Subject: Bench hot plate for baking photoresist

Hello,

We equip university and pilot clean rooms. Our customers need a small bench hot plate that bakes the solvent out of photoresist on one wafer at a time. They now use general laboratory plates, and no two bakes come out alike. We expect to sell 200 a year.

It must take 100, 150 and 200 mm wafers to SEMI M1, each landing in the same place and drawn flat by house vacuum (200 mbar absolute). Most bakes run at 90 to 100 °C, a few at 400 °C. From cold it should reach 100 °C within 5 minutes, and differ by no more than 2 °C across a 200 mm wafer. The recipe must also hold the wafer off the heat at any height up to 25 mm, in steps of 0.1 mm, and nothing may stand proud under it during contact.

Bakes are covered and swept with nitrogen at up to 0.7 MPa. The cover must stay where it is left and open with under 30 N. Nitrogen and vacuum arrive in 6 mm tube; extraction takes 8 mm tube. Recipes travel on USB Type A sticks. Resist running off the edge of the plate must not reach the electrics.

Shut, it may take 450 mm of depth, 300 mm of width and 300 mm of height, without plugs and hoses. Open, it must clear a shelf 600 mm above the bench. One person carries it, so 15 kg at most. Supply is 230 V, 1.2 kW at most, in rooms at 20 to 25 °C. It must meet IEC 61010-1, and what the operator holds must be safe for a bare hand.

We are a sheet-metal and machining shop. Our brake folds steel up to 2 mm, and one fitter builds each unit. Works cost should stay under €1,800, with no more than €3,000 for tooling.

Regards,
Purchasing

## Design

## What the bakes ask for

A 200 mm wafer sets the heated face at 200 x 200 mm. For control reserve above 400 °C I design the hot parts for 450 °C. Three things then govern: the plate grows, its heat must stay out of the electrics, and the wafer must rise off a hot plate without anything binding.

## Main choices

| Question | Options | Decision |
|---|---|---|
| Plate, 200 x 200 x 15 mm | Aluminium 1.6 kg; copper 5.4 kg; stainless 4.7 kg | Aluminium. Copper would bring the 13 kg unit to almost 17 kg, stainless to 16 kg, and stainless conducts a tenth as well |
| Carrying the hot stack | Hung from the deck; on posts from the floor | Posts. Hung, the plate would come away with the housing, and its hoses with it |
| Raising the wafer | Air cylinder; motor and lead screw | Screw. A plain cylinder gives two heights, not 0.1 mm steps |
| Cover | Lift-off; hinged at the rear | Hinged. A lift-off lid must be put down hot on the bench |
| Enclosure | Cast or moulded; folded steel | Folded. 200 a year and €3,000 rule out moulds |

## A plate that grows

At 450 °C the plate is 200 x 25.5e-6 x 430 = 2.2 mm wider, or 1.1 mm a side. The deck opening leaves 2.5 mm a side cold, so 1.4 mm remains before tolerances.

Aluminium is soft at that heat, so no screw head is tightened against it. The plate rests on four standoffs under shoulder screws. Each 12 mm shoulder passes 11.8 mm of plate and leaves the head 0.2 mm clear. Radial slots 7 mm long for the 4 mm shoulders keep the plate centred. The corners move 1.4 mm, and the seats are set 0.5 mm inwards in each direction, so the screws sit near mid-slot at half heat.

A 1 kW mica foil heater lies under the plate, pressed by a 3.04 mm stainless clamp plate and eight M5 screws on disc springs. Plate and clamp plate hold about 1.9 kJ/K, so 80 K takes 150 s before losses.

## Where the heat stops

Each standoff has a waist 5 mm in diameter and 21.3 mm long. It passes 16 x 19.6e-6 / 0.0213 x 350 = 5 W. Left at its full 12.7 mm hexagon, it would pass seven times that.

Below the heater come a stainless well, 20 mm of ceramic fibre board and a stainless pan. The well is 209 mm wide, so its walls stand outside the 205 mm deck opening and catch what runs off the plate. Tubes welded round the passages rise 2.9 mm above its floor, so it holds about 115 ml. A soft silicone gasket, squeezed from 6 to 4 mm, closes the pan against the deck. A fan blows filtered air into the electrics bay.

## Raising the wafer

Three 3 mm alumina pins rise through the plate on a 17 mm radius, inside a vacuum ring of 28 mm radius. That suits the smallest wafer. The grooves cover about 410 mm², which gives 33 N at 0.8 bar.

The vacuum stem occupies the centre, so the motor stands 55 mm to one side. With a 10 N load, the 24 mm guide bush sees 10 x 55 / 24 = 23 N at each end. Friction at 0.15 adds 7 N, against 200 N available. One rod guides. The other runs in a bush bored to 8.6 mm and only steadies and stops the platform, so the rods need not be exactly parallel.

Each pin is gripped by an O-ring that floats 0.85 mm sideways under a keeper. The plate's growth at the pins is only 0.2 mm. Travel is 32 mm between hard stops: 30 above the face and 2 below.

Two locating pins, 35 mm high, move between three pairs of holes, one pair per wafer size.

## Gas and lid

Nitrogen enters through 39 holes of 2 mm behind the plate and leaves through 39 in front. Slots in the gasket feed and collect it.

The lid weighs about 2.3 kg and pulls with 2.9 N·m at the hinges. Two 2.3 N·m friction hinges hold it. Opening takes (2.9 + 4.6) / 0.32 = 23 N at the handle. Inside is a polished liner with 8.8 mm of air above it.

## Pieces and how they are made

Every folded piece is 1.52 mm or thinner, within the brake's 2 mm.

| Pieces | Material | Process and what it asks |
|---|---|---|
| Chassis, housing band, deck, lid band | Steel DC01 | Laser, fold, powder coat; all but the chassis are welded, and the deck is printed with its sign. Holes clear of bends |
| Lid top | Steel DC01 | Laser, weld, powder coat, print the sign; flat |
| Lift bracket | Steel DC01 | Laser, fold, zinc |
| Pan, well | Stainless 304 | Laser, fold, weld corners; walls meet edge to edge |
| Liner | Stainless 304 | Laser, fold, polish |
| Clamp plate, keeper | Stainless 304 | Laser; flat |
| Well tubes, stem collar | Stainless 304 | Sawn from tube |
| Hinge backings | Steel S355 | Laser, drill, tap |
| Hot plate | Aluminium 6061-T6 | Mill, grind, hard anodise; stock drills |
| Platform | Aluminium 6061-T6 | Mill; all seats and rims from one side |
| Posts | Aluminium 6061-T6 | Turn from bar |
| Standoffs, guide rods | Stainless 303 | Turn; rods ground |
| Vacuum stem; gas bosses; locating pins | Stainless 316; 304; 17-4PH | Turn; the stem from thick-walled tube, its shed welded on; locating pins hardened |
| Bushes | Phosphor bronze | Turn |
| Pilots, liner spacers | Steel S235 | Turn, weld |
| Lift pins | Alumina | Fire, grind; plain rods |
| Insulation | Ceramic fibre board | Rout, seal; through holes only |
| Heat sink | Aluminium 6063-T6 | Saw a profile, drill |
| Gasket; screen border | Silicone foam; PC | Cut flat |
| Control board | FR4 | Etched and populated |

## Bought parts

Thermocouples, motor with its lead screw, touchscreen, relays, 24 V supply, fan, valves, fittings, hinges and handle are catalogue items. The heater is bought to drawing, for its holes and slots. A second thermocouple feeds a latching limit on the control board. This drops out a cut-out relay, separate from the solid-state relay that controls the heat.

## Order of assembly

1. Press the nuts and studs into the chassis; fit feet, ports, fan and electrics.
2. Build the lift, tightening the lead nut last so that it finds its own place, then screw the lift down.
3. Fit posts, pan, board, well, standoffs and gasket.
4. Build heater, sensors and stem onto the plate, lower it and fit the shoulder screws.
5. Lay the housing on its side beside the chassis, connect its three leads, then lower it over the plate and fit four side screws.
6. Hinge on the lid; push in lift pins and locating pins from above.

## Check against the brief

- **Wafers of 100, 150 and 200 mm:** met when the wafer is set against its two locating pins, with one pair of holes for each size. Drawn flat: missed on 150 and 200 mm, whose rims lie far outside the 28 mm ring; each needs an outer ring with its own valve, and so two more lines under the plate, whose way through heater, well and pan has to be worked out. Vacuum hold, and flatness on 100 mm: to be tested.
- **400 °C:** to be tested; hot parts are designed for 450 °C.
- **100 °C in 5 minutes:** 2.5 minutes before losses; to be tested.
- **2 °C across the wafer:** to be tested.
- **Height 25 mm in 0.1 mm steps, nothing proud:** met. 30 mm above, 2 mm below; a 1.8° motor on a 2 mm lead moves 0.01 mm a step. A 200 mm wafer isn't steady up there, though: it weighs 0.52 N and tips 8.5 mm from its centre, so 0.52 x 8.5 / 91.5 = 0.05 N on its rim upsets it. The pins need a wider circle.
- **Nitrogen 0.7 MPa:** the valves are rated at 0.8 MPa or more; the hoses need a pressure test.
- **Lid:** 23 N by calculation without its guard, and it stays at any angle; both to be worked out again with it.
- **Tubes and USB:** met, with 6 mm ports for nitrogen and vacuum, an 8 mm port for extraction and a Type A socket.
- **Spills off the edge:** met up to about 115 ml. Liquid that enters the three pin holes would run down the pins and the vacuum stem to the electrics. The platform is therefore a tray, rimmed 6 mm high inside and out, which holds about 8 ml; thread locker seals the keeper's three screws in its floor. A ring welded round the stem as a shed drips outside a 6 mm collar in the pan, and from there the liquid falls through the pan's pin holes into the tray. Solvent swells the pins' O-rings, which are changed after such a spill.
- **Size shut:** met, about 381 x 260 x 261 mm without the guards, which leaves them 20 mm a side.
- **Shelf at 600 mm:** met, 531 mm at the highest point of the swing, or 551 mm with the handle 20 mm further out. Fully open, the lid brings the depth to about 483 mm.
- **15 kg:** 13 kg without the changes called for here; to be weighed with them.
- **1.2 kW:** met, 1 kW heater and a 30 W supply.
- **IEC 61010-1 and a safe handle:** not met until what can be touched with the lid shut is guarded and a failed extraction cuts the heater; the rest to be tested. The handle is phenolic. The locating pins get hot with the plate, and need a tool to move them.
- **Cost and tooling:** not costed yet; to be priced before release. Folded sheet, an aluminium plate and a motor bought with its screw serve it.

Weak spots, which I accept only where no change is called for:

- In long running at 450 °C I estimate 165 to 205 °C on the deck beside the plate and about 90 °C on the lid, so both carry the hot-surface sign, printed in silicone ink; with the lid open nothing else keeps a hand off the hot deck and plate, as each wafer must come out on time. What can be touched with the lid shut also needs spaced guards: one on the lid, light enough for its hinges and with the handle moved out to keep room for fingers, and one on the housing round the deck. The model that follows has neither these nor the other changes called for in these two lists, and every one of them holds up its release. Guards also hold heat in, so their gaps and air openings have to be worked out together with the heat of the deck and its gasket.
- The gasket then reaches about 190 °C against its 200 °C. IEC 61010-1 asks for safety in rooms up to 40 °C, which would take it past that, so it needs a material rated higher or a cooler seat. The deck's powder coat must be a silicone one, as ordinary polyester doesn't last at that heat.
- Above about 200 °C the plate gradually loses its temper, and its anodising may craze. How flat it then stays has to be measured, as the 2 °C depends on it.
- The lid has no seal: nitrogen sweeps the space but does not make it inert. Solvent vapour can catch fire over a 400 °C plate, which even at a loss of 1 kW needs over 3 minutes to cool by 100 K. When extraction fails, a flow switch must therefore cut the heater, hold the wafer up on its pins and keep the nitrogen on, and the flow that keeps the vapour well below its explosive limit has to be worked out.
- A locating pin stands on a 1.9 mm peg. A 15 N knock at 30 mm puts about 670 MPa in it, which hardened 17-4PH bears. But the plate round the peg sees about 6 x 500 / (1.9 x 7²) = 32 MPa, and 6061 yields at some 12 MPa near 400 °C, so the peg must be thicker and longer.

design.py (build123d, millimetres) builds the pieces and their assembly, and ends with product, the parts list, where each made piece names the folder of its shop programs. Its other words: bodies: what moves as one, the first standing still; joins: how the copies of a body hold; joints: a tree, each at 0 in the pose drawn; holds_by: the pair that keeps a setting, or hand, or load; loose: taken away before the rest moves; stops: copies that meet at the end of a range; couples: gears, screws, belts and cables; order: each copy with the way it comes from, and how far; show: about six seconds of the product at work; yearly: how many are made in a year; spec: the ratings, loads, sizes and flows of such a product; harnesses: wires and cables with their ends, holds and runs, cut to length. Part 1 of 2:

FILE: design.py
"""Programmable wafer baking hot plate. The screen faces -x; the origin lies under the middle of the plate."""
from math import atan2, cos, degrees, radians, sin, tan

from build123d import *


# Sheet gauges and holes
T, THIN, LINER_T, THICK = 1.52, 1.21, 0.61, 3.04
CLEAR = {3: 3.4, 4: 4.5, 5: 5.5}
CLINCH = {3: 4.2, 4: 5.4, 5: 6.4}
SEAM, ROOT_GAP, RELIEF = 0.1, 0.2, 2

# Housing
FRONT, REAR, WIDTH, CORNER = -202, 140, 254, 18
FOOT_H, KNEE, DECK = 12, 101, 205
SLOPE, BROW_R, PLATE_GAP = 18, 8, 2.5
VENT_D, VENT_PITCH, VENT_ROWS = 2, 10, {118: 19, 123: 20}
SIDE_X, SIDE_Z = (-140, 80), 22
FEET = [(x, y) for x in (-178, 116) for y in (-107, 107)]
NOTCH_W, NOTCH_TOP, OUTLET_Y, OUTLET_Z = 180, 104, 50, 135  # openings for the rear panel and the warm air
SCREEN_Z, BORDER, PICTURE, GLASS, FILM_T = 153, (130, 80), (95, 54), (105, 67), 0.25
SCREEN_STUDS = (124, 60)
ROCKER_Y, ROCKER_Z, ROCKER_CUT, ROCKER_THROW = -73, 83, (28, 22), 26
USB_Y, USB_Z, USB_CUT, USB_SCREWS = 69, 80, (15, 7), 29

# Hot plate
PLATE, PLATE_T, PLATE_EDGE, PLATE_SCREWS = 200, 15, 0.4, 182
SEAT_D, SEAT_DEPTH, SEAT_INSET, SEAT_SLOT, SHOULDER = 8.5, 3.2, 0.5, (7, 4.1), (4, 12)
GROOVE_R, GROOVE_W, GROOVE_DEPTH, VACUUM_D = 28, 1.6, 0.4, 1.5  # under the wafer
WAFERS, WAFER_T, WAFER_FLAT = (100, 150, 200), 0.525, 32.5  # SEMI M1
LOCATOR_D, LOCATOR_H, LOCATOR_ANGLE, PEG_HOLE, PEG_D, PEG_L = 4, 35, 35, 2, 1.9, 7
LIFT = 12

# Under the plate
HEATER, HEATER_T, HEATER_SLOT, CLAMP_PITCH, DISC_STACK = 192, 1, 7.5, 70, 2.4
TAP_DEPTH, DRILL_DEPTH, ENGAGED = 10.5, 12, 7.5
SENSORS, TERMINALS, EARTH_ROD = [(-10, 45), (20, 58)], [(20, -58), (40, -58)], (78, -40)
STANDOFF_H, STANDOFF_AF, STANDOFF_WAIST, STANDOFF_TAP = 35, 12.7, 5, 6
STANDOFF_FOOT, STANDOFF_SPIGOT, STANDOFF_THREAD = (10, 3), (7, 1), 12
M6_RELIEF, POST_D, POST_TAP, POST_TOP_TAP, TAIL = (4.6, 2), 12.7, 10, 15, 44
WELL_W, WELL_H, SLEEVE_D, CHIMNEY_D, SLEEVE_WALL, SLEEVE_L = 209, 27, 12.7, 44.45, 0.7, 24
BOARD_W, BOARD_H, BOARD_PLAY, BOARD_CLEAR, PASSAGE_D, PIN_WAY = 216, 20, 0.5, 2.5, 12, 6
PAN_W, PAN_BRIM, PILOT_D, PILOT_L, PILOT_TIP, PILOT_Y = 222, (261, 236), 5, 12, 1.5, 108
GASKET, GASKET_T, GASKET_GAP, PLENUM = (260, 234), 6, 4, (198, 9)
BOSS_D, BOSS_L, BOSS_SPIGOT, BOSS_BORE, BOSS_TAP = 14.287, 14, 8, 6, 9
STEM_D, STEM_BORE, STEM_L, STEM_THREAD, STEM_FLATS, SEAL_T = 7.938, 2.4, 96, 8.5, (7, 8), 1
SHED, COLLAR_H = (16, 1.5, 24), 6  # the stem's shed overhangs the collar in the pan

# Lift
STROKE, SINK, LEAD = 30, 2, 2
DRIVE_X, ROD_Y, HOME_X = -55, 32, -22
BRACKET_X, BRACKET_L, BRACKET_W, BRACKET_TOP, BRACKET_FOOT = -46, 68, 90, 90, 18
TIE_X, TIE_Z, FLOOR_TIES = -55, 68, [(-65, 108), (45, 108), (-60, -108)]  # pairs of slots for cable ties
MOTOR_HOLES, MOTOR_TAP, MOTOR_PILOT, MOTOR_L = 31, 4.5, 22, 34  # NEMA 17
BUSH_BORE, BUSH_D, BUSH_L, BUSH_FLANGE, BUSH_LIP, BUSH_TIGHT = 8, 12, 24, 15, 2, 0.05
ROD_D, ROD_L, ROD_GROOVE, CLIP_SLOT, STEADY_BORE = 7.92, 60, 6, 0.75, 8.6
PLATFORM_T, NUT_HOLE, NUT_SCREWS, PIN_SEAT, KEEPER_HOLE, PIN_TIP = 8, 11, 16, (8.5, 2.1), 5, 1
RIM_H, RIMS = 6, [(51, 48.6), (15, NUT_HOLE)]  # round the keeper and round the stem
PIN_D, PIN_HOLE, PIN_R, PIN_RING, PIN_FOOT = 3, 3.3, 17, (2.8, 1.9), 4

# Lid
LID_FRONT, LID_H, LID_OPEN, LID_MOST, LID_DROP = -143, 54, 71, 105, 0.4
LINER_L, LINER_W, LINER_H, LINER_RECESS, LINER_GAP = 254, 225, 42, 2, 2.5
LINER_SCREWS, LINER_SCREW_Z, SPACER_D, SPACER_TAP = 152, 12, 6.35, 7
HANDLE_L, HANDLE_W, HANDLE_H, HANDLE_SCREWS, HANDLE_SEAT = 110, 21, 36, 94, 11
HINGE_Y, HINGE_L, HINGE_T, HINGE_RISE, HINGE_HOLES = 58, 42, 4, 1, (25, 13)
BACKING_T, BACKING_H, BACKING_L, BACKING_EDGE = 4.76, 40, 216, 8

# On the chassis
CHASSIS_GAP, COATS = 0.6, 0.4  # the side flanges bear on the housing's walls, which spring to suit
FLANGE_H, FLANGE_L, PANEL_W, PANEL_H = 20, 260, 200, 100
PCB_AT, PCB, PCB_HOLES, PCB_RISE = (-146, 52), (80, 100, 2), (70, 90), 12
SUPPLY_AT, SUPPLY_HOLES = (-128, -54), [(-15, -40), (15, 40)]
RELAY_AT, RELAY_HOLES = (-20, -95), [(-21, 0), (21, 0)]
SINK_AT, SINK_L, SINK_W, SINK_H, SINK_FOOT = (66, -14), 50, 62, 26, 11
SINK_BASE, FIN, FINS, SSR_HOLES = 6, 2, 6, [(0, -24), (0, 24)]
VALVE_X, GAS_Y, GAS_RISE, VALVE_HOLES = 50, (72, 44), 14, [(-9, 6), (9, -6)]  # nitrogen, vacuum
EXHAUST_Z, HOSE_D, EXHAUST_D = 91, 6, 8
FAN_Y, FAN_Z, FAN_HOLES = -14, 62, 50
INLET_Y, INLET_Z, INLET_CUT = -68, 78, (27.5, 31.5)
EARTH_STUDS = [(45, -100), (45, -82)]  # the first takes the supply's earth alone
BOND_X, BOND_Z, LUG_T, LOCK_T = -170, 46, 0.8, 0.5

# Bought units: the sizes that place their screws, wires and hoses
INLET_DEPTH, INLET_TABS, ROCKER_DEPTH, ROCKER_TABS = 19, [(-7, 6), (7, 6), (0, -9)], 20, (12, 11)
SCREEN_DEPTH, SCREEN_EAR, USB_DEPTH, EAR_T, SSR_EAR = 14, 4, 24, 3, 2
SUPPLY_STEP, SUPPLY_REACH, RELAY_H, SSR_H, SSR_REACH = 16, 39, 28, 23, 23
VALVE_L, COIL_R, COIL_LEAD, BULKHEAD_L, RESTRICTOR_L, FITTING_L, FILTER_T = 46, 9.5, 40, 18, 32, 20, 3
MOTOR_W, ROTOR_L, SPINDLE_D, SPINDLE_L, NUT_FLANGE, HOME_DROP, NUT_H = 42, 20, 8, 80, 3.5, 17, 4.7

# Worked out
FLOOR = FOOT_H + T
MIDDLE, LID_MIDDLE = (FRONT + REAR) / 2, (LID_FRONT + REAR) / 2
UNDER = DECK - PLATE_T
CLAMP_Z = UNDER - HEATER_T - THICK
PAN_Z = UNDER - STANDOFF_H - THIN
POST_L, BOARD_Z, BRIM_Z = PAN_Z - FLOOR, PAN_Z + THIN, DECK - T - GASKET_GAP
STANDOFF_NECK, STEM_END, BOSS_Z = SLEEVE_L + 0.3, UNDER - STEM_L - 2 * SEAL_T, BRIM_Z - THIN - BOSS_L
TRAVEL = STROKE + SINK
PLATFORM_Z = BRACKET_TOP + BUSH_L - BUSH_LIP + SINK + LIFT
PIN_Z = PLATFORM_Z - PIN_FOOT
PIN_L = DECK + LIFT - PIN_Z
SPACER_L = (WIDTH - LINER_W) / 2 - T
PANEL_X = REAR - T - CHASSIS_GAP
PLENUM_X = sum(VENT_ROWS) / 2
HINGE_X, HINGE_Z = REAR + HINGE_T, DECK + HINGE_RISE
ON, HUNG = (Align.CENTER, Align.CENTER, Align.MIN), (Align.CENTER, Align.CENTER, Align.MAX)


def corners(length, width):
    return [(a * length / 2, b * width / 2) for a in (-1, 1) for b in (-1, 1)]


def polar(radius, *angles):
    return [(radius * cos(radians(a)), radius * sin(radians(a))) for a in angles]


def shifted(at, points):
    return [(at[0] + x, at[1] + y) for x, y in points]


POSTS = corners(PLATE_SCREWS, PLATE_SCREWS)
SEATS = corners(PLATE_SCREWS - 2 * SEAT_INSET, PLATE_SCREWS - 2 * SEAT_INSET)  # centred on their screws at half heat
SPOKES = polar(GROOVE_R, 60, 180, 300)
PINS, KEEPER_SCREWS = polar(PIN_R, 0, 120, 240), polar(PIN_R, 60, 180, 300)
LOCATORS = [p for d in WAFERS for p in polar((d + LOCATOR_D) / 2 + 0.1, LOCATOR_ANGLE, -LOCATOR_ANGLE)]
CLAMP_SCREWS = [(a * CLAMP_PITCH, b * CLAMP_PITCH) for a in (-1, 0, 1) for b in (-1, 0, 1) if a or b]
RODS = [(DRIVE_X, -ROD_Y), (DRIVE_X, ROD_Y)]
NUT_HOLES = shifted((DRIVE_X, 0), polar(NUT_SCREWS / 2, 90, 270))
MOTOR_SCREWS = shifted((DRIVE_X, 0), corners(MOTOR_HOLES, MOTOR_HOLES))
BRACKET_HOLES = shifted((BRACKET_X, 0), corners(BRACKET_L - 20, BRACKET_W + BRACKET_FOOT + 2))
SINK_HOLES = polar((SINK_W + SINK_FOOT) / 2, 90, 270)
BOSSES, PILOTS = [(PLENUM_X, 0), (-PLENUM_X, 0)], [(PLENUM_X, PILOT_Y), (-PLENUM_X, -PILOT_Y)]
SLEEVES = [*POSTS, *SENSORS, *TERMINALS, EARTH_ROD]
FLOOR_SCREWS = BRACKET_HOLES + shifted(SINK_AT, SINK_HOLES)
UNIT_SCREWS = shifted(SUPPLY_AT, SUPPLY_HOLES) + shifted(RELAY_AT, RELAY_HOLES)
VALVE_SCREWS = [p for y in GAS_Y for p in shifted((VALVE_X, y), VALVE_HOLES)]
PCB_POSTS = shifted(PCB_AT, corners(*PCB_HOLES))


# Seats: z points out of the face that carries the part
def seat(origin, out):
    return Plane(origin, x_dir=Vector(0, 0, 1).cross(Vector(out)), z_dir=out).location


def behind(depth):
    return Pos(0, 0, -depth) * FLIP


FLIP = Rot(180, 0, 0)
UP, DOWN, FORE, AFT, LEFT, RIGHT = (0, 0, 1), (0, 0, -1), (-1, 0, 0), (1, 0, 0), (0, 1, 0), (0, -1, 0)
SLOPE_IN = (cos(radians(SLOPE)), 0, -sin(radians(SLOPE)))
SCREEN = seat((FRONT + (SCREEN_Z - KNEE) * tan(radians(SLOPE)), 0, SCREEN_Z), -Vector(SLOPE_IN))
ROCKER, USB = seat((FRONT, ROCKER_Y, ROCKER_Z), FORE), seat((FRONT, USB_Y, USB_Z), FORE)
INLET, FAN = seat((PANEL_X, INLET_Y, INLET_Z), AFT), seat((PANEL_X, FAN_Y, FAN_Z), AFT)
GAS_PORTS = [seat((PANEL_X, y, FLOOR + GAS_RISE), AFT) for y in GAS_Y]
EXHAUST = seat((PANEL_X, GAS_Y[0], EXHAUST_Z), AFT)
SCREEN_SEATS = [SCREEN * Pos(p) * behind(T) for p in corners(*SCREEN_STUDS)]
USB_SEATS = [USB * Pos(p) for p in polar(USB_SCREWS / 2, 0, 180)]
FAN_SEATS = [FAN * Pos(p) for p in corners(FAN_HOLES, FAN_HOLES)]
SIDE_SEATS = [seat((x, s * WIDTH / 2, SIDE_Z), (0, s, 0)) for s in (-1, 1) for x in SIDE_X]
BOND = seat((BOND_X, T - WIDTH / 2, BOND_Z), LEFT)  # the housing's earth stud
LUG_SEATS, PLATE_LUG = [*[Pos(*p, FLOOR) for p in EARTH_STUDS], BOND], Pos(*EARTH_ROD, UNDER - TAIL) * behind(NUT_H)
HINGES = [Pos(HINGE_X, y, HINGE_Z) for y in (-HINGE_Y, HINGE_Y)]
HINGE_SCREW_Y = [a + b for a, b in corners(2 * HINGE_Y, HINGE_HOLES[0])]
HINGE_SEATS = [seat((REAR, y, HINGE_Z - HINGE_HOLES[1]), AFT) for y in HINGE_SCREW_Y]
LID = Pos(HINGE_X, 0, HINGE_Z) * Rot(0, LID_OPEN, 0) * Pos(-HINGE_X, 0, HINGE_RISE)
LID_SEATS = [seat((REAR, y, HINGE_HOLES[1] - HINGE_RISE), AFT) for y in HINGE_SCREW_Y]
HANDLE = seat((LID_FRONT, 0, LID_H / 2), FORE)
HANDLE_SEATS = [HANDLE * Pos(p) for p in polar(HANDLE_SCREWS / 2, 0, 180)]
LINER_SEATS = [seat((LID_MIDDLE + x, y, LINER_SCREW_Z), (0, y, 0)) for y, x in corners(LINER_W, LINER_SCREWS)]


# Shared sketches and bodies
def plan(front, inset):
    """The round-cornered outline of housing or lid."""
    with BuildSketch() as s:
        with Locations(((front + REAR) / 2, 0)):
            RectangleRounded(REAR - front - 2 * inset, WIDTH - 2 * inset, CORNER - inset)
    return s.sketch


def envelope(wall, roof):
    """The housing as a solid, set in by wall at the sides and by roof at deck and slope."""
    lean = tan(radians(SLOPE))
    with BuildPart() as p:
        with BuildSketch(Plane.XY.offset(FOOT_H)):
            add(plan(FRONT, wall))
        extrude(amount=DECK)
        with BuildSketch(Plane.XZ) as side:
            Polygon((FRONT - KNEE * lean, 0), (2 * REAR, 0), (2 * REAR, DECK), (FRONT + (DECK - KNEE) * lean, DECK), align=None)
            fillet(side.vertices().group_by(Axis.Y)[-1].sort_by(Axis.X)[0], BROW_R)
            offset(amount=-roof)
        extrude(amount=WIDTH, both=True, mode=Mode.INTERSECT)
    return p.part


def channel(width, height, t, brim=0):
    """A folded U section by its outside sizes, with brims turned out; the inner radius is t."""
    with BuildSketch() as s:
        Rectangle(width / 2, height, align=Align.MIN)
        with Locations((0, t)):
            Rectangle(width / 2 - t, height, align=Align.MIN, mode=Mode.SUBTRACT)
        bends = {(width / 2, 0): 2 * t, (width / 2 - t, t): t}
        if brim:
            with Locations((width / 2, height - t)):
                Rectangle(brim, t, align=Align.MIN)
            bends |= {(width / 2 - t, height): 2 * t, (width / 2, height - t): t}
        for corner, radius in bends.items():
            fillet(s.vertices().sort_by_distance((*corner, 0))[0], radius)
        mirror(about=Plane.YZ)
    return s.sketch


def discs(*patterns):
    """Round holes to cut, as pairs of diameter and places."""
    with BuildSketch() as s:
        for d, places in patterns:
            with Locations(*places):
                Circle(d / 2)
    return s.sketch


def tray(length, width, height, t, brim=0):
    """Four walls folded up from a floor, edge to edge, with a relief in each corner; the end brims run on round the corners."""
    with BuildPart() as p:
        for plane, across, along in ((Plane.XZ, length, width), (Plane.YZ, width, length)):
            with BuildSketch(plane):
                add(channel(across, height, t, brim))
            extrude(amount=along / 2 - 2 * t - SEAM, both=True)
            with BuildSketch(plane):
                add(channel(across, height, t, brim))
                Rectangle(across, 5 * t, mode=Mode.SUBTRACT)
            extrude(amount=along / 2 - t - ROOT_GAP, both=True)
        with Locations(*corners(length, width)):
            Box(6 * t, 6 * t, 5 * t, mode=Mode.SUBTRACT)
        if brim:
            with BuildSketch(Plane.XY.offset(height)):
                Rectangle(length + 2 * brim, width + 2 * brim)
                Rectangle(length + 4 * t, width - t, mode=Mode.SUBTRACT)
                Rectangle(length - 2 * t + 2 * ROOT_GAP, width + 2 * brim, mode=Mode.SUBTRACT)
            extrude(amount=-t)
    return p.part


def m6_end(length):
    """A threaded end with its relief, standing on its shoulder."""
    with BuildPart() as p:
        with Locations((0, 0, length)):
            Cylinder(3, length - M6_RELIEF[1], align=HUNG)
        chamfer(p.edges().sort_by(Axis.Z)[-1], 0.6)
        Cylinder(M6_RELIEF[0] / 2, M6_RELIEF[1], align=ON)
    return p.part


# Housing
def make_housing_band():
    """The four walls in one strip, tacked round the deck from the front; its own seam takes up the tolerance and is welded last.
    The weld to the deck is dressed round; it is drawn square"""
    walls = envelope(0, SEAM).faces().filter_by(lambda f: abs(f.normal_at().Z) < 0.01)
    with BuildPart() as p:
        thicken(walls, amount=-T)
        with Locations((REAR, 0, 0)):
            Box(4 * T, NOTCH_W, NOTCH_TOP, align=ON, mode=Mode.SUBTRACT)
            Box(4 * T, 2 * SEAM, DECK, align=ON, mode=Mode.SUBTRACT)
        for place, cut in ((ROCKER, ROCKER_CUT), (USB, USB_CUT)):
            with Locations(place):
                Box(*cut, 4 * T, mode=Mode.SUBTRACT)
        with BuildSketch(Plane.YZ.offset(REAR)), Locations((-OUTLET_Y, OUTLET_Z), (OUTLET_Y, OUTLET_Z)), GridLocations(8, 0, 10, 1):
            SlotOverall(32, 4, rotation=90)  # air outlets
        extrude(amount=-T, mode=Mode.SUBTRACT)
        for places, d in ((SIDE_SEATS, CLEAR[4]), (USB_SEATS, CLEAR[3]), (HINGE_SEATS, CLEAR[4])):
            with Locations(*places):
                Hole(d / 2, 2 * T)
    return p.part


def make_deck():
    roof = envelope(T + SEAM, T).faces().filter_by(lambda f: f.normal_at().Z > 0.01)
    with BuildPart() as p:
        thicken(roof, amount=T)
        with BuildSketch(Plane.XY.offset(DECK)):
            RectangleRounded(PLATE + 2 * PLATE_GAP, PLATE + 2 * PLATE_GAP, 1)
            for x, count in VENT_ROWS.items():
                with Locations((-x, 0), (x, 0)), GridLocations(0, VENT_PITCH, 1, count):
                    Circle(VENT_D / 2)
        with BuildSketch(SCREEN):
            RectangleRounded(GLASS[0] + 1, GLASS[1] + 1, 1)
        extrude(amount=-T, mode=Mode.SUBTRACT)
    return p.part


def make_border():
    with BuildPart() as p:
        with BuildSketch():
            RectangleRounded(*BORDER, 6)
            Rectangle(*PICTURE, mode=Mode.SUBTRACT)
        extrude(amount=FILM_T)
    return p.part


def make_chassis():
    """Floor with three low flanges and the rear panel"""
    inset = T + CHASSIS_GAP
    length, width = REAR - FRONT - 2 * inset, WIDTH - 2 * (T + COATS)
    with BuildPart() as p:
        with BuildSketch(Plane.XY.offset(FOOT_H)):
            add(plan(FRONT, inset))
            with Locations((MIDDLE, 0)):
                with GridLocations(0, width, 1, 2):
                    Rectangle(FLANGE_L + 2 * RELIEF, 6 * T, mode=Mode.SUBTRACT)
                with GridLocations(length, 0, 2, 1):
                    Rectangle(6 * T, PANEL_W + 2 * RELIEF, mode=Mode.SUBTRACT)
        extrude(amount=T)
        with BuildSketch(Plane.YZ.offset(MIDDLE)), Locations((0, FOOT_H)):
            add(channel(width, FLANGE_H, T))
        extrude(amount=FLANGE_L / 2, both=True)
        with BuildSketch(Plane.XZ):
            with Locations((MIDDLE, FOOT_H)):
                add(channel(length, PANEL_H, T))
            with Locations((FRONT, FOOT_H + FLANGE_H)):
                Rectangle(length / 2, PANEL_H, align=Align.MIN, mode=Mode.SUBTRACT)
        extrude(amount=PANEL_W / 2, both=True)
        with BuildSketch(Plane.XY.offset(FLOOR)):
            add(discs((CLINCH[4], FEET + FLOOR_SCREWS), (CLINCH[3], PCB_POSTS + UNIT_SCREWS), (4, EARTH_STUDS),
                      (CLEAR[4], POSTS), (CLEAR[3], VALVE_SCREWS)))
            with Locations((FEET[0][0], SUPPLY_AT[1]), PCB_AT), GridLocations(0, 8, 1, 10):  # air outlets
                SlotOverall(32, 4)
            with Locations(*FLOOR_TIES), GridLocations(0, 7, 1, 2):
                SlotOverall(6, 2)
        with BuildSketch(FAN):
            for row, slot in enumerate((30, 46, 54, 56, 54, 46, 30), -3):  # air inlet
                with Locations((0, 7 * row)):
                    SlotOverall(slot, 4)
        with BuildSketch(INLET):
            Rectangle(*INLET_CUT)
        extrude(amount=-T, mode=Mode.SUBTRACT)
        for places, d in ((SIDE_SEATS, CLINCH[4]), (FAN_SEATS, CLEAR[4]), (GAS_PORTS, 12.3), ([EXHAUST], 14.3)):
            with Locations(*places):
                Hole(d / 2, 3 * T)
    return p.part


def make_pilot():
    """Welded under the deck, from a jig in its opening; it enters the pan's brim and centres the deck round the plate"""
    with BuildPart() as p:
        Cylinder(PILOT_D / 2, PILOT_L, align=HUNG)
        chamfer(p.edges().sort_by(Axis.Z)[0], PILOT_TIP)
    return p.part


def make_gasket():
    """Seals the pan to the deck. Its rear slot spreads nitrogen under the deck holes, its front slot collects the exhaust.
    Drawn at its free thickness; the deck squeezes it by a third"""
    with BuildPart() as p:
        with BuildSketch():
            RectangleRounded(*GASKET, 7)
            RectangleRounded(PAN_W + 2, PAN_W + 2, 1, mode=Mode.SUBTRACT)
            with Locations(*BOSSES):
                SlotOverall(*PLENUM, rotation=90, mode=Mode.SUBTRACT)
            add(discs((PILOT_D + 2, PILOTS)), mode=Mode.SUBTRACT)
        extrude(amount=GASKET_T / 2, both=True)
    return p.part


def make_heat_sink():
    with BuildPart() as p:
        with BuildSketch(Plane.YZ):
            with Locations((0, SINK_H - SINK_BASE / 2)):
                Rectangle(SINK_W, SINK_BASE)
            with Locations((0, SINK_H / 2)), GridLocations((SINK_W - FIN) / (FINS - 1), 0, FINS, 1):
                Rectangle(FIN, SINK_H)
            with Locations(*[(y, FIN / 2) for _, y in SINK_HOLES]):
                Rectangle(SINK_FOOT, FIN)
        extrude(amount=SINK_L / 2, both=True)
        extrude(discs((CLEAR[4], SINK_HOLES), (4, SSR_HOLES)), amount=SINK_H, mode=Mode.SUBTRACT)
    return p.part


# Hot zone
def make_hot_plate():
    """Soft at full heat, so no screw is tightened against it: it floats on its standoffs, and its threads carry only light springs."""
    with BuildPart() as p:
        with BuildSketch():
            RectangleRounded(PLATE, PLATE, 1)
            for x, y in SEATS:  # radial slots keep the plate centred as it grows
                with Locations((x, y)):
                    SlotOverall(*SEAT_SLOT, rotation=45 * x / y, mode=Mode.SUBTRACT)
            add(discs((PIN_HOLE, PINS), (VACUUM_D, [(0, 0)])), mode=Mode.SUBTRACT)
        extrude(amount=-PLATE_T)
        chamfer(p.faces().sort_by(Axis.Z)[-1].outer_wire().edges(), PLATE_EDGE)
        with Locations(*SEATS):
            Hole(SEAT_D / 2, SEAT_DEPTH)
        with Locations(*LOCATORS):
            Hole(PEG_HOLE / 2, PEG_L + 1)
        with BuildSketch():  # a vacuum ring outside the lift pins, fed between them
            Circle(GROOVE_R + GROOVE_W / 2)
            Circle(GROOVE_R - GROOVE_W / 2, mode=Mode.SUBTRACT)
            for x, y in SPOKES:
                SlotCenterPoint((x / 2, y / 2), (x, y), GROOVE_W)
        extrude(amount=-GROOVE_DEPTH, mode=Mode.SUBTRACT)
        for places, thread, core in (([*CLAMP_SCREWS, *SENSORS, EARTH_ROD], 5, 4.2), ([(0, 0)], 6, 5)):
            with Locations(*[Pos(*at, -PLATE_T) * FLIP for at in places]):
                Hole(thread / 2, TAP_DEPTH)
                Hole(core / 2, DRILL_DEPTH)
    return p.part


def make_locating_pin():
    with BuildPart() as p:
        Cylinder(LOCATOR_D / 2, LOCATOR_H, align=ON)
        Cylinder(PEG_D / 2, PEG_L, align=HUNG)
        rims = p.edges().filter_by(GeomType.CIRCLE).sort_by(Axis.Z)
        chamfer([rims[0], rims[-1]], 0.3)
    return p.part


def heater_outline():
    with BuildSketch() as s:
        Rectangle(HEATER, HEATER)
        chamfer(s.vertices(), 24)
        add(discs((PIN_WAY, [*CLAMP_SCREWS, *PINS, EARTH_ROD]), (PASSAGE_D, [(0, 0), *SENSORS])), mode=Mode.SUBTRACT)
    return s.sketch


def make_clamp_plate():
    with BuildPart() as p:
        extrude(heater_outline(), amount=THICK)
        with Locations(*TERMINALS):
            Hole(4)
    return p.part


def make_standoff():
    """Screws the pan to its post. The waist holds back the heat; the hexagon carries the plate and keeps the well down"""
    with BuildPart() as p:
        extrude(Pos(0, 0, STANDOFF_H) * hexagon(STANDOFF_AF), amount=STANDOFF_NECK - STANDOFF_H)
        Cylinder(STANDOFF_WAIST / 2, STANDOFF_NECK, align=ON)
        Cylinder(STANDOFF_FOOT[0] / 2, STANDOFF_FOOT[1], align=ON)
        Cylinder(STANDOFF_SPIGOT[0] / 2, STANDOFF_SPIGOT[1], align=HUNG)
        add(behind(STANDOFF_SPIGOT[1]) * m6_end(STANDOFF_THREAD))
        with Locations((0, 0, STANDOFF_H)):
            Hole(1.5, STANDOFF_TAP)
            Hole(1.25, STANDOFF_TAP + 2)
    return p.part


def make_well():
    """Covers the insulation, shields the deck and catches spills. Its corners are welded shut, and every passage has a sleeve"""
    with BuildPart() as p:
        add(tray(WELL_W, WELL_W, WELL_H, LINER_T))
        extrude(discs((SLEEVE_D + SEAM, SLEEVES), (CHIMNEY_D + SEAM, [(0, 0)])), amount=LINER_T, mode=Mode.SUBTRACT)
    return p.part


def make_sleeve(d):
    return make_ring(d, d - 2 * SLEEVE_WALL, SLEEVE_L)


def make_insulation():
    with BuildPart() as p:
        with BuildSketch():
            RectangleRounded(BOARD_W, BOARD_W, 4)
            add(discs((SLEEVE_D + BOARD_CLEAR, SLEEVES), (CHIMNEY_D + BOARD_CLEAR, [(0, 0)])), mode=Mode.SUBTRACT)
        extrude(amount=BOARD_H)
    return p.part


def make_pan():
    """Its corners are welded shut, and its brim lies under all the deck holes"""
    height = BRIM_Z - PAN_Z
    with BuildPart() as p:
        add(tray(PAN_W, PAN_W, height, THIN, PAN_BRIM[0] - PAN_W))
        with BuildSketch():
            RectangleRounded(*PAN_BRIM, 8)
            add(discs((STANDOFF_SPIGOT[0] + 0.15, POSTS), (STEM_D + 0.8, [(0, 0)]), (KEEPER_HOLE, PINS), (PIN_WAY, SENSORS),
                      (8, [*TERMINALS, EARTH_ROD]), (BOSS_SPIGOT + 0.2, BOSSES), (PILOT_D + 0.2, PILOTS[:1])), mode=Mode.SUBTRACT)
            with Locations(PILOTS[1]):
                SlotCenterToCenter(2, PILOT_D + 0.2, mode=Mode.SUBTRACT)
        extrude(amount=height, mode=Mode.INTERSECT)
    return p.part


def make_gas_boss():
    with BuildPart() as p:  # M10x1; its spigot is welded into the brim from above
        Cylinder(BOSS_D / 2, BOSS_L, align=ON)
        Cylinder(BOSS_SPIGOT / 2, BOSS_L + THIN, align=ON)
        Hole(BOSS_BORE / 2)
        Hole(5, BOSS_TAP)
        Hole(4.5, BOSS_TAP + 2)
    return p.part


def make_post():
    with BuildPart() as p:  # M4 below, M6 above
        Cylinder(POST_D / 2, POST_L, align=ON)
        chamfer(p.edges().filter_by(GeomType.CIRCLE), 0.5)
        for z, thread, core, depth in ((0, 4, 3.3, POST_TAP), (POST_L, 6, 5, POST_TOP_TAP)):
            with Locations((0, 0, z)):
                Hole(thread / 2, depth)
                Hole(core / 2, depth + 3)
    return p.part


def make_vacuum_stem():
    """Thick-walled tube with spanner flats, M6 at both ends, long enough to keep the hose under 100 C.
    Its shed, a ring welded on all round, throws drips outside the pan's collar"""
    with BuildPart() as p:
        Cylinder(STEM_D / 2, STEM_L)
        with Locations((0, 0, SHED[2])):
            Cylinder(SHED[0] / 2, SHED[1], align=ON)
        with Locations(Pos(0, 0, STEM_L / 2), behind(STEM_L / 2)):
            add(m6_end(STEM_THREAD))
        with Locations((0, 0, STEM_FLATS[1] - STEM_L / 2)), GridLocations(STEM_FLATS[0] + STEM_D, 0, 2, 1):
            Box(STEM_D, STEM_D, STEM_FLATS[1], mode=Mode.SUBTRACT)
        Hole(STEM_BORE / 2)
    return p.part


# Lift
def make_lift_bracket():
    with BuildPart() as p:
        with BuildSketch(Plane.YZ.offset(BRACKET_X)):
            add(channel(BRACKET_W, BRACKET_TOP - FLOOR, T, BRACKET_FOOT), rotation=180)
        extrude(amount=BRACKET_L / 2, both=True)
        extrude(discs((MOTOR_PILOT + 0.4, [(DRIVE_X, 0)]), (CLEAR[3], MOTOR_SCREWS), (CLEAR[4], RODS + BRACKET_HOLES),
                      (8.4, [(HOME_X, 0)])), amount=-BRACKET_TOP, mode=Mode.SUBTRACT)
        with BuildSketch(Plane.XZ), Locations((TIE_X, TIE_Z - BRACKET_TOP)), GridLocations(0, 7, 1, 2):
            SlotOverall(6, 2)
        extrude(amount=BRACKET_W, both=True, mode=Mode.SUBTRACT)
    return p.part


def make_guide_rod():
    with BuildPart() as p:
        Cylinder(ROD_D / 2, ROD_L, align=ON)
        chamfer(p.edges().filter_by(GeomType.CIRCLE), 0.3)
        with Locations((0, 0, TRAVEL + BUSH_L)):  # DIN 6799 groove: the clip is the upper stop
            Cylinder(ROD_D, CLIP_SLOT, align=ON, mode=Mode.SUBTRACT)
            Cylinder(ROD_GROOVE / 2, CLIP_SLOT, align=ON)
        Hole(2, POST_TAP)
        Hole(1.65, POST_TAP + 3)
    return p.part


def make_bush(bore):
    """One bush guides the platform. The other is bored wide and only steadies and stops it, so the rods need not be parallel"""
    with BuildPart() as p:
        Cylinder((BUSH_D + BUSH_TIGHT) / 2, BUSH_L - BUSH_LIP, align=HUNG)
        Cylinder(BUSH_FLANGE / 2, BUSH_LIP, align=ON)
        Hole(bore / 2)
        chamfer(p.edges().group_by(Axis.Z)[0], 0.5)
    return p.part


def make_platform():
    rear, front, half = PIN_R + 9, DRIVE_X - 13, ROD_Y + 11
    with BuildPart() as p:
        with BuildSketch() as s:
            Polygon((front, -half), (front + 24, -half), (rear, -20), (rear, 20), (front + 24, half), (front, half), align=None)
            fillet(s.vertices(), 10)
            add(discs((BUSH_D, RODS), (NUT_HOLE, [(DRIVE_X, 0), (0, 0)]), (3, NUT_HOLES + KEEPER_SCREWS)), mode=Mode.SUBTRACT)
        extrude(amount=-PLATFORM_T)
        with Locations(*PINS):  # the pins stand in these seats, and float with their rings
            Hole(PIN_SEAT[0] / 2, PIN_SEAT[1])
            Hole(KEEPER_HOLE / 2, PIN_FOOT)
        for rim in RIMS:  # a tray for what runs down the pins
            add(make_ring(*rim, RIM_H))
    return p.part


def make_keeper():
    with BuildPart() as p:  # draws the pins down by their rings
        with BuildSketch():
            Circle(PIN_R + 7)
            Circle(PIN_R - 7, mode=Mode.SUBTRACT)
            add(discs((KEEPER_HOLE, PINS), (CLEAR[3], KEEPER_SCREWS)), mode=Mode.SUBTRACT)
        extrude(amount=THIN)
    return p.part


def make_lift_pin():
    """A plain rod, pushed in through the plate until its ring grips it, and pulled out the same way"""
    with BuildPart() as p:
        Cylinder(PIN_D / 2, PIN_L, align=ON)
        chamfer(p.edges().filter_by(GeomType.CIRCLE), PIN_TIP)
    return p.part


# Lid
def make_lid_band():
    with BuildPart() as p:
        with BuildSketch():
            add(plan(LID_FRONT, 0))
            add(plan(LID_FRONT, T), mode=Mode.SUBTRACT)
            with Locations((REAR, 0)):
                Rectangle(4 * T, 2 * SEAM, mode=Mode.SUBTRACT)
        extrude(amount=LID_H)
        for places, d in ((LID_SEATS, CLEAR[4]), (HANDLE_SEATS, CLINCH[5])):
            with Locations(*places):
                Hole(d / 2, 2 * T)
    return p.part


def make_lid_top():
    with BuildPart() as p:
        extrude(plan(LID_FRONT, T + SEAM), amount=THIN)
    return p.part


def make_hinge_backing():
    """Tapped for the hinge screws; it backs the band's seam and leads the hinges' moment into the corners"""
    with BuildPart() as p:
        with BuildSketch(Plane.YZ.offset(REAR - T)):
            with Locations((0, BACKING_H / 2 - BACKING_EDGE)):
                Rectangle(BACKING_L, BACKING_H)
            add(discs((4, [(y, 0) for y in HINGE_SCREW_Y])), mode=Mode.SUBTRACT)
        extrude(amount=-BACKING_T)
    return p.part


def make_liner():
    """Mirror tray, drawn open side up."""
    with BuildPart() as p:
        with Locations((LID_MIDDLE, 0)):
            add(tray(LINER_L, LINER_W, LINER_H, LINER_T, CORNER))
        extrude(plan(LID_FRONT, LINER_GAP), amount=LINER_H, mode=Mode.INTERSECT)
        with BuildSketch(Plane.XZ), Locations((LID_MIDDLE, LINER_H + LINER_RECESS - LINER_SCREW_Z)):
            with GridLocations(LINER_SCREWS, 0, 2, 1):
                Circle(CLEAR[3] / 2)
        extrude(amount=WIDTH, both=True, mode=Mode.SUBTRACT)
    return p.part


def make_liner_spacer():
    with BuildPart() as p:
        Cylinder(SPACER_D / 2, SPACER_L, align=ON)
        Hole(1.5, SPACER_TAP)
        Hole(1.25, SPACER_TAP + 2)
    return p.part


# Electronics
def make_control_board():
    with BuildPart() as p:
        Box(*PCB, align=ON)
        with Locations(*corners(*PCB_HOLES)):
            Hole(1.6)
    return p.part


# Bought units, by their outsides, to usual catalogue sizes
def make_wafer():
    radius = WAFERS[0] / 2
    with BuildPart() as p:
        Cylinder(radius, WAFER_T, align=ON)
        split(bisect_by=Plane.YZ.offset(-(radius**2 - WAFER_FLAT**2 / 4) ** 0.5))
    return p.part


def make_handle():
    half = HANDLE_L / 2
    with BuildPart() as p:
        with BuildSketch(Plane.XZ) as s:
            Polygon((0, 29), (37, 29), (37, 0), (half, 0), (half, 17), (42, HANDLE_H), (0, HANDLE_H), align=None)
            fillet(s.vertices().filter_by(lambda v: v.X > 1 and v.Y > 1), 4)
            mirror(about=Plane.YZ)
        extrude(amount=HANDLE_W / 2, both=True)
        fillet(p.edges().filter_by(lambda e: abs(e.center().Y) > 1 and e.center().Z > 1), 1.5)
        with BuildSketch(Plane.XY.offset(16)), GridLocations(HANDLE_L, 0, 2, 1):
            RectangleRounded(27, 14, 4)
        extrude(amount=HANDLE_H, mode=Mode.SUBTRACT)
        with Locations((0, 0, HANDLE_H)), GridLocations(HANDLE_SCREWS, 0, 2, 1):
            CounterBoreHole(CLEAR[5] / 2, 5, HANDLE_H - HANDLE_SEAT)
    return p.part


def make_hinge_leaf(way):
    """way -1: the housing's leaf with the outer knuckles; way 1: the lid's, with the middle knuckle and a stop heel"""
    with BuildPart() as p:
        with BuildSketch(Plane.XZ):
            Circle(3.75)
            with Locations((-HINGE_T / 2, way * 10)):
                Rectangle(HINGE_T, 20)
            if way > 0:
                Polygon((0, 0), *polar(5.5, LID_MOST - 90, 50, 90), align=None)
            Circle(2 if way < 0 else 2.03, mode=Mode.SUBTRACT)
        extrude(amount=HINGE_L / 2, both=True)
        with Locations(*([(0, 0)] if way < 0 else polar(HINGE_L / 2, 90, 270))):
            Box(12, HINGE_L / 2 + 0.3, 8.4, mode=Mode.SUBTRACT)
            Box(6, HINGE_L / 2 + 0.3, 12, align=(Align.MIN, Align.CENTER, Align.CENTER), mode=Mode.SUBTRACT)
        with Locations(seat((0, 0, way * HINGE_HOLES[1]), AFT)), GridLocations(HINGE_HOLES[0], 0, 2, 1):
            CounterSinkHole(CLEAR[4] / 2, 4.5, counter_sink_angle=90)
    return p.part


def make_hinge_pin():
    with BuildPart() as p:
        Cylinder(2, HINGE_L + 1, rotation=(90, 0, 0))
    return p.part


def make_foot():
    with BuildPart() as p:
        Cone(12, 14, FOOT_H, align=ON)
        fillet(p.edges().sort_by(Axis.Z)[0], 2)
        with Locations(FLIP):
            CounterBoreHole(CLEAR[4] / 2, 5, FOOT_H / 2)
    return p.part


def make_screen():
    with BuildPart() as p:
        Box(*GLASS, SCREEN_DEPTH, align=HUNG)
        with BuildSketch(Plane.XY.offset(-T)):
            RectangleRounded(SCREEN_STUDS[0] + 10, SCREEN_STUDS[1] + 14, 3)
            add(discs((CLEAR[3], corners(*SCREEN_STUDS))), mode=Mode.SUBTRACT)
        extrude(amount=-SCREEN_EAR)
    return p.part


def snap_body(cut, bezel, depth, tabs):
    """A panel part with its bezel, two barbs behind the sheet and its spade tabs."""
    with BuildPart() as p:
        Box(*bezel, 2, align=ON)
        chamfer(p.edges().group_by(Axis.Z)[-1], 0.8)
        Box(cut[0] - 0.2, cut[1] - 0.2, depth, align=HUNG)
        with BuildSketch(Plane.XZ):
            Polygon((-cut[0] / 2 - 0.6, -T), (1 - cut[0] / 2, -10), (cut[0] / 2 - 1, -10), (cut[0] / 2 + 0.6, -T), align=None)
        extrude(amount=4, both=True)
        with Locations(*[(x, y, -depth) for x, y in tabs]):
            Box(0.8, 6.3, 8, align=HUNG)
    return p.part


def make_switch_body():
    with BuildPart() as p:
        add(snap_body(ROCKER_CUT, (31, 25), ROCKER_DEPTH, corners(*ROCKER_TABS)))
        Box(24, 19, 20, mode=Mode.SUBTRACT)
        Cylinder(1.5, 20, rotation=(90, 0, 0))
    return p.part


def make_rocker():
    with BuildPart() as p:
        with BuildSketch(Plane.XZ):
            with BuildLine():
                Polyline((-9, 9), (-11.5, -1), (0, -4), (9.5, -6), (11.5, 3))
                RadiusArc((11.5, 3), (-9, 9), 28)
            make_face()
            Circle(1.55, mode=Mode.SUBTRACT)
        extrude(amount=9.3, both=True)
    return p.part


def make_inlet():
    with BuildPart() as p:  # IEC 60320 C14 with its fuse drawer
        add(snap_body(INLET_CUT, (31, 35), INLET_DEPTH, INLET_TABS))
        with BuildSketch(Plane.XY.offset(2)) as s:
            with Locations((0, 5)):
                Rectangle(24.5, 16.5)
            chamfer(s.vertices().group_by(Axis.Y)[-1], 4.5)
        extrude(amount=-17, mode=Mode.SUBTRACT)
        with Locations((-7, 3, -15), (7, 3, -15), (0, 7, -15)):
            Box(2, 4, 14, align=ON)
        with Locations((0, -10, 2)):
            Box(24, 9, 1, align=ON)
    return p.part


def make_usb_socket():
    with BuildPart() as p:  # USB Type A: takes a 12 x 4.5 plug
        with BuildSketch(Plane.XY.offset(-T)):
            SlotCenterToCenter(USB_SCREWS, 10)
            add(discs((3, polar(USB_SCREWS / 2, 0, 180))), mode=Mode.SUBTRACT)
        extrude(amount=-8)
        with Locations((0, 0, -T)):
            Box(19, 10, USB_DEPTH, align=HUNG)
        Box(14, 6.4, T, align=HUNG)
        Box(12.5, 5.1, 9, align=HUNG, mode=Mode.SUBTRACT)
        with Locations((0, 1, -0.5)):
            Box(11, 1.8, 9, align=HUNG)
    return p.part


def make_heater():
    with BuildPart() as p:  # its two leads come down in ceramic sleeves
        with BuildSketch():
            add(heater_outline())
            for x, y in [*CLAMP_SCREWS, EARTH_ROD]:  # radial slots, as the plate and its screws outgrow the mica
                with Locations((x, y)):
                    SlotOverall(HEATER_SLOT, PIN_WAY, rotation=degrees(atan2(y, x)), mode=Mode.SUBTRACT)
        extrude(amount=-HEATER_T)
        with Locations(*TERMINALS):
            Cylinder(3, TAIL, align=HUNG)
    return p.part


def hexagon(flats):
    with BuildSketch() as s:
        RegularPolygon(flats / 2, 6, major_radius=False)
    return s.sketch


def make_thermocouple():
    with BuildPart() as p:
        Cylinder(2.5, ENGAGED, align=ON)
        Cylinder(1.5, DRILL_DEPTH, align=ON)
        extrude(hexagon(8), amount=-9)
        Cylinder(2, TAIL, align=HUNG)
    return p.part


def make_motor():
    with BuildPart() as p:
        Box(MOTOR_W, MOTOR_W, MOTOR_L, align=HUNG)
        chamfer(p.edges().filter_by(Axis.Z), 4)
        Cylinder(MOTOR_PILOT / 2, 2, align=ON)
        Hole(SPINDLE_D / 2 + 0.03, ROTOR_L)
        with Locations(*corners(MOTOR_HOLES, MOTOR_HOLES)):
            Hole(1.5, MOTOR_TAP)
    return p.part


def make_lead_nut():
    with BuildPart() as p:
        Cylinder(11, NUT_FLANGE, align=ON)
        Cylinder(5.1, 10, align=HUNG)
        Hole(SPINDLE_D / 2)
        with PolarLocations(NUT_SCREWS / 2, 4):
            Hole(CLEAR[3] / 2)
    return p.part


def make_unit(base, case, holes, d):
    """Supply and relays: a case on a base with fixing holes"""
    with BuildPart() as p:
        Box(*base, align=ON)
        for block in case:
            Box(*block, align=ON)
        with Locations(*[(x, y, base[2]) for x, y in holes]):
            Hole(CLEAR[d] / 2)
            Cylinder(d + 0.8, 30, align=ON, mode=Mode.SUBTRACT)
    return p.part


def make_valve():
    with BuildPart() as p:
        Box(26, 20, 24, align=ON)
        Cylinder(COIL_R, 52, align=ON)
        with Locations(seat((0, 0, GAS_RISE), AFT)):
            Cylinder(5.5, VALVE_L)
            Hole(1)
        with Locations(*VALVE_HOLES):
            Hole(1.5, 6)
    return p.part


def make_bulkhead(tube, reach=9):
    with BuildPart() as p:  # push-in at both ends
        extrude(hexagon(tube + 11), amount=4)
        Cylinder(tube / 2 + 2.5, reach, align=ON)
        Cylinder(tube / 2 + 3, BULKHEAD_L, align=HUNG)
        Hole(tube / 2 - 1)
        with Locations((0, 0, reach)):
            Hole(tube / 2, 12)
    return p.part


def make_stem_fitting():
    with BuildPart() as p:  # straight, so that the hose is pushed in along the stem
        extrude(hexagon(12), amount=-10)
        Cylinder(5.5, FITTING_L, align=HUNG)
        Hole(3, 9)
        Hole(HOSE_D / 2 - 1)
    return p.part


def make_boss_fitting(tube):
    with BuildPart() as p:
        Cylinder(5, 6, align=ON)
        extrude(hexagon(13), amount=-6)
        Cylinder(tube / 2 + 2.4, FITTING_L, align=HUNG)
        Hole(tube / 2 - 1)
    return p.part


def make_restrictor():
    with BuildPart() as p:  # the nitrogen inlet, with its knob outside the rear panel
        add(make_bulkhead(HOSE_D, RESTRICTOR_L))
        with Locations(Pos(0, 24, 14) * Rot(90, 0, 0)):
            Cylinder(3.5, 21, align=ON)
            Cylinder(6, 8, align=ON)
    return p.part


def make_fan_frame(depth, hole):
    with BuildPart() as p:  # the fan and its filter
        with BuildSketch():
            RectangleRounded(60, 60, 4)
            add(discs((57, [(0, 0)]), (hole, corners(FAN_HOLES, FAN_HOLES))), mode=Mode.SUBTRACT)
            Circle(13)
            with PolarLocations(20, 4):
                Rectangle(19, 2)
        extrude(amount=depth)
    return p.part


# Standard parts
def make_rod(d, length):
    with BuildPart() as p:
        Cylinder(d / 2, length, align=ON)
    return p.part


def make_pan_screw(d, length):
    head, high = (5.6, 2.4) if d == 3 else (8, 3.1)
    with BuildPart() as p:
        Cylinder(head / 2, high, align=ON)
        fillet(p.edges().sort_by(Axis.Z)[-1], 0.6 * high)
        with Locations((0, 0, high)), PolarLocations(0, 2, 0, 180):
            Box(d, d / 4, high, mode=Mode.SUBTRACT)
        Cylinder(d / 2, length, align=HUNG)
    return p.part


def make_cap_screw(d, length):
    with BuildPart() as p:
        Cylinder(0.75 * d + 0.5, d, align=ON)
        extrude(Pos(0, 0, d) * hexagon(max(2.5, d - 1)), amount=-d / 2, mode=Mode.SUBTRACT)
        Cylinder(d / 2, length, align=HUNG)
    return p.part


def make_plate_screw():
    with BuildPart() as p:  # its shoulder seats on the standoff, and its head stays 0.2 clear of the plate
        Cylinder(3, 3, align=HUNG)
        Cylinder(SHOULDER[0] / 2, 3 + SHOULDER[1], align=HUNG)
        Cylinder(1.5, 7 + SHOULDER[1], align=HUNG)
        extrude(hexagon(2), amount=-2, mode=Mode.SUBTRACT)
    return p.part


def make_o_ring(bore, cord):
    with BuildPart() as p:
        Torus((bore + cord) / 2, cord / 2)
    return p.part


def make_hinge_screw():
    with BuildPart() as p:
        Cone(2, 4.48, 2.48, align=HUNG)
        Cylinder(2, 10, align=HUNG)
        extrude(hexagon(2.5), amount=-1.8, mode=Mode.SUBTRACT)
    return p.part


def make_nut(d, flats, high):
    with BuildPart() as p:
        extrude(hexagon(flats), amount=high)
        Hole(d / 2)
    return p.part


def make_clinch_nut(d):
    body, high = {3: (6.3, 1.5), 4: (7.9, 2), 5: (8.7, 2)}[d]
    with BuildPart() as p:
        Cylinder(body / 2, high, align=ON)
        Cylinder(CLINCH[d] / 2, 0.9, align=HUNG)
        Hole(d / 2)
    return p.part


def make_ring(outer, bore, high, gap=0):
    with BuildPart() as p:
        Cylinder(outer / 2, high, align=ON)
        Hole(bore / 2)
        if gap:
            Box(outer, gap, high, align=(Align.MIN, Align.CENTER, Align.MIN), mode=Mode.SUBTRACT)
    return p.part


if __name__ == "__main__":
    m3, m4, short_m4, cap_m3 = make_pan_screw(3, 6), make_pan_screw(4, 8), make_pan_screw(4, 6), make_cap_screw(3, 10)
    nut_m3, nut_m4, nut_m5, clinch_m4 = make_nut(3, 5.5, 2.4), make_nut(4, 7, 3.2), make_nut(5, 8, NUT_H), make_clinch_nut(4)
    assembly = Compound(children=[
        Location() * make_chassis(),  # Chassis-1
        Location() * make_housing_band(),  # Housing band-1
        Location() * make_deck(),  # Deck-1
        *[Pos(p) * make_foot() for p in FEET],  # Foot
        SCREEN * make_border(),  # Screen border-1
        SCREEN * make_screen(),  # Touchscreen-1
        ROCKER * make_switch_body(),  # Power switch-1
        ROCKER * make_rocker(),  # Rocker-1
        USB * make_usb_socket(),  # USB socket-1
        *[Pos(*p, DECK - T) * make_pilot() for p in PILOTS],  # Pilot

        Pos(0, 0, DECK) * make_hot_plate(),  # Hot plate-1
        *[Pos(*p, DECK) * make_locating_pin() for p in LOCATORS[:2]],  # Locating pin
        Pos(0, 0, DECK + LIFT) * make_wafer(),  # Wafer-1
        Pos(0, 0, UNDER) * make_heater(),  # Heater-1
        Pos(0, 0, CLAMP_Z) * make_clamp_plate(),  # Clamp plate-1
        *[Pos(*p, UNDER) * make_thermocouple() for p in SENSORS],  # Thermocouple
        Pos(0, 0, (UNDER + STEM_END) / 2) * make_vacuum_stem(),  # Vacuum stem-1
        *[Pos(0, 0, z) * make_ring(10, 6.2, SEAL_T) for z in (UNDER - SEAL_T, STEM_END)],  # Sealing washer
        Pos(0, 0, STEM_END) * make_stem_fitting(),  # Stem fitting-1
        *[Pos(*p, BOARD_Z) * make_standoff() for p in POSTS],  # Plate standoff
        Pos(0, 0, BOARD_Z + BOARD_H + BOARD_PLAY) * make_well(),  # Well-1
        *[Pos(*p, BOARD_Z) * make_sleeve(SLEEVE_D) for p in SLEEVES],  # Well sleeve
        Pos(0, 0, BOARD_Z) * make_sleeve(CHIMNEY_D),  # Well chimney-1
        Pos(0, 0, BOARD_Z) * make_insulation(),  # Insulation-1
        Pos(0, 0, PAN_Z) * make_pan(),  # Pan-1
        Pos(0, 0, BOARD_Z) * make_ring(SLEEVE_D, SLEEVE_D - 2 * SLEEVE_WALL, COLLAR_H),  # Stem collar-1
        Pos(0, 0, BRIM_Z + GASKET_GAP / 2) * make_gasket(),  # Deck gasket-1
        *[Pos(*p, BOSS_Z) * make_gas_boss() for p in BOSSES],  # Gas boss
        Pos(*BOSSES[0], BOSS_Z) * make_boss_fitting(HOSE_D),  # Nitrogen fitting-1
        Pos(*BOSSES[1], BOSS_Z) * make_boss_fitting(EXHAUST_D),  # Exhaust fitting-1
        *[Pos(*p, FLOOR) * make_post() for p in POSTS],  # Post

        Pos(0, 0, BRACKET_TOP) * make_lift_bracket(),  # Lift bracket-1
        Pos(DRIVE_X, 0, BRACKET_TOP - T) * make_motor(),  # Motor-1
        Pos(DRIVE_X, 0, BRACKET_TOP - T - ROTOR_L) * make_rod(SPINDLE_D, SPINDLE_L),  # Lead screw-1
        Pos(DRIVE_X, 0, PLATFORM_Z) * make_lead_nut(),  # Lead nut-1
        *[Pos(*p, BRACKET_TOP) * make_guide_rod() for p in RODS],  # Guide rod
        *[Pos(*p, BRACKET_TOP + TRAVEL + BUSH_L) * make_ring(12, ROD_GROOVE, 0.7, 5) for p in RODS],  # Stop clip
        Pos(*RODS[0], PLATFORM_Z) * make_bush(BUSH_BORE),  # Bush-1
        Pos(*RODS[1], PLATFORM_Z) * make_bush(STEADY_BORE),  # Steady bush-1
        Pos(0, 0, PLATFORM_Z) * make_platform(),  # Platform-1
        Pos(0, 0, PLATFORM_Z) * make_keeper(),  # Keeper-1
        *[Pos(*p, PIN_Z) * make_lift_pin() for p in PINS],  # Lift pin
        *[Pos(*p, PLATFORM_Z - PIN_RING[1] / 2) * make_o_ring(*PIN_RING) for p in PINS],  # Pin ring
        Pos(HOME_X, 0, BRACKET_TOP - HOME_DROP) * make_rod(8, 30),  # Home sensor-1
        *[Pos(HOME_X, 0, z) * make_nut(8, 13, 4) for z in (BRACKET_TOP, BRACKET_TOP - T - 4)],  # Sensor nut

        LID * make_lid_band(),  # Lid band-1
        LID * Pos(0, 0, LID_H - THIN) * make_lid_top(),  # Lid top-1
        LID * Pos(0, 0, LINER_RECESS + LINER_H) * FLIP * make_liner(),  # Liner-1
        *[LID * s * make_liner_spacer() for s in LINER_SEATS],  # Liner spacer
        LID * HANDLE * make_handle(),  # Handle-1
        Pos(0, 0, HINGE_Z - HINGE_HOLES[1]) * FLIP * make_hinge_backing(),  # Housing backing-1

        LID * Pos(0, 0, HINGE_HOLES[1] - HINGE_RISE) * make_hinge_backing(),  # Lid backing-1
        *[h * make_hinge_leaf(-1) for h in HINGES],  # Fixed leaf
        *[h * Rot(0, LID_OPEN, 0) * make_hinge_leaf(1) for h in HINGES],  # Lid leaf
        *[h * make_hinge_pin() for h in HINGES],  # Hinge pin

        Pos(*PCB_AT, FOOT_H + PCB_RISE) * make_control_board(),  # Control board-1
        Pos(*SUPPLY_AT, FLOOR) * make_unit((40, 91, EAR_T), [(40, 66, 29), (18, 88, SUPPLY_STEP)], SUPPLY_HOLES, 3),  # Power supply-1
        Pos(*RELAY_AT, FLOOR) * make_unit((50, 27, EAR_T), [(32, 27, RELAY_H)], RELAY_HOLES, 3),  # Cut-out relay-1
        Pos(*SINK_AT, FLOOR) * make_heat_sink(),  # Heat sink-1
        Pos(*SINK_AT, FLOOR + SINK_H) * make_unit((45, 58, SSR_EAR), [(45, 58, SSR_H)], SSR_HOLES, 4),  # Solid-state relay-1
        *[Pos(VALVE_X, y, FLOOR) * make_valve() for y in GAS_Y],  # Solenoid valve
        GAS_PORTS[0] * make_restrictor(),  # Restrictor-1
        GAS_PORTS[1] * make_bulkhead(HOSE_D),  # Bulkhead fitting-1
        EXHAUST * make_bulkhead(EXHAUST_D),  # Exhaust port-1
        EXHAUST * behind(T) * make_nut(14, 21, 7),  # Exhaust nut-1
        *[s * behind(T) * make_nut(12, 18, 6) for s in GAS_PORTS],  # Bulkhead nut
        INLET * make_inlet(),  # Mains inlet-1
        FAN * behind(T) * make_fan_frame(15, 3.3),  # Fan-1
        FAN * make_fan_frame(FILTER_T, CLEAR[4]),  # Fan filter-1

        *[s * short_m4 for s in SIDE_SEATS],  # Chassis screw
        *[Pos(*p, FLOOR + T) * short_m4 for p in BRACKET_HOLES],  # Chassis screw
        *[Pos(*p, FLOOR + FIN) * short_m4 for p in shifted(SINK_AT, SINK_HOLES)],  # Chassis screw
        *[Pos(*p, FLOOR + SINK_H + SSR_EAR) * m4 for p in shifted(SINK_AT, SSR_HOLES)],  # Screw M4
        *[Pos(*p, FLOOR) * behind(T) * m4 for p in POSTS],  # Screw M4
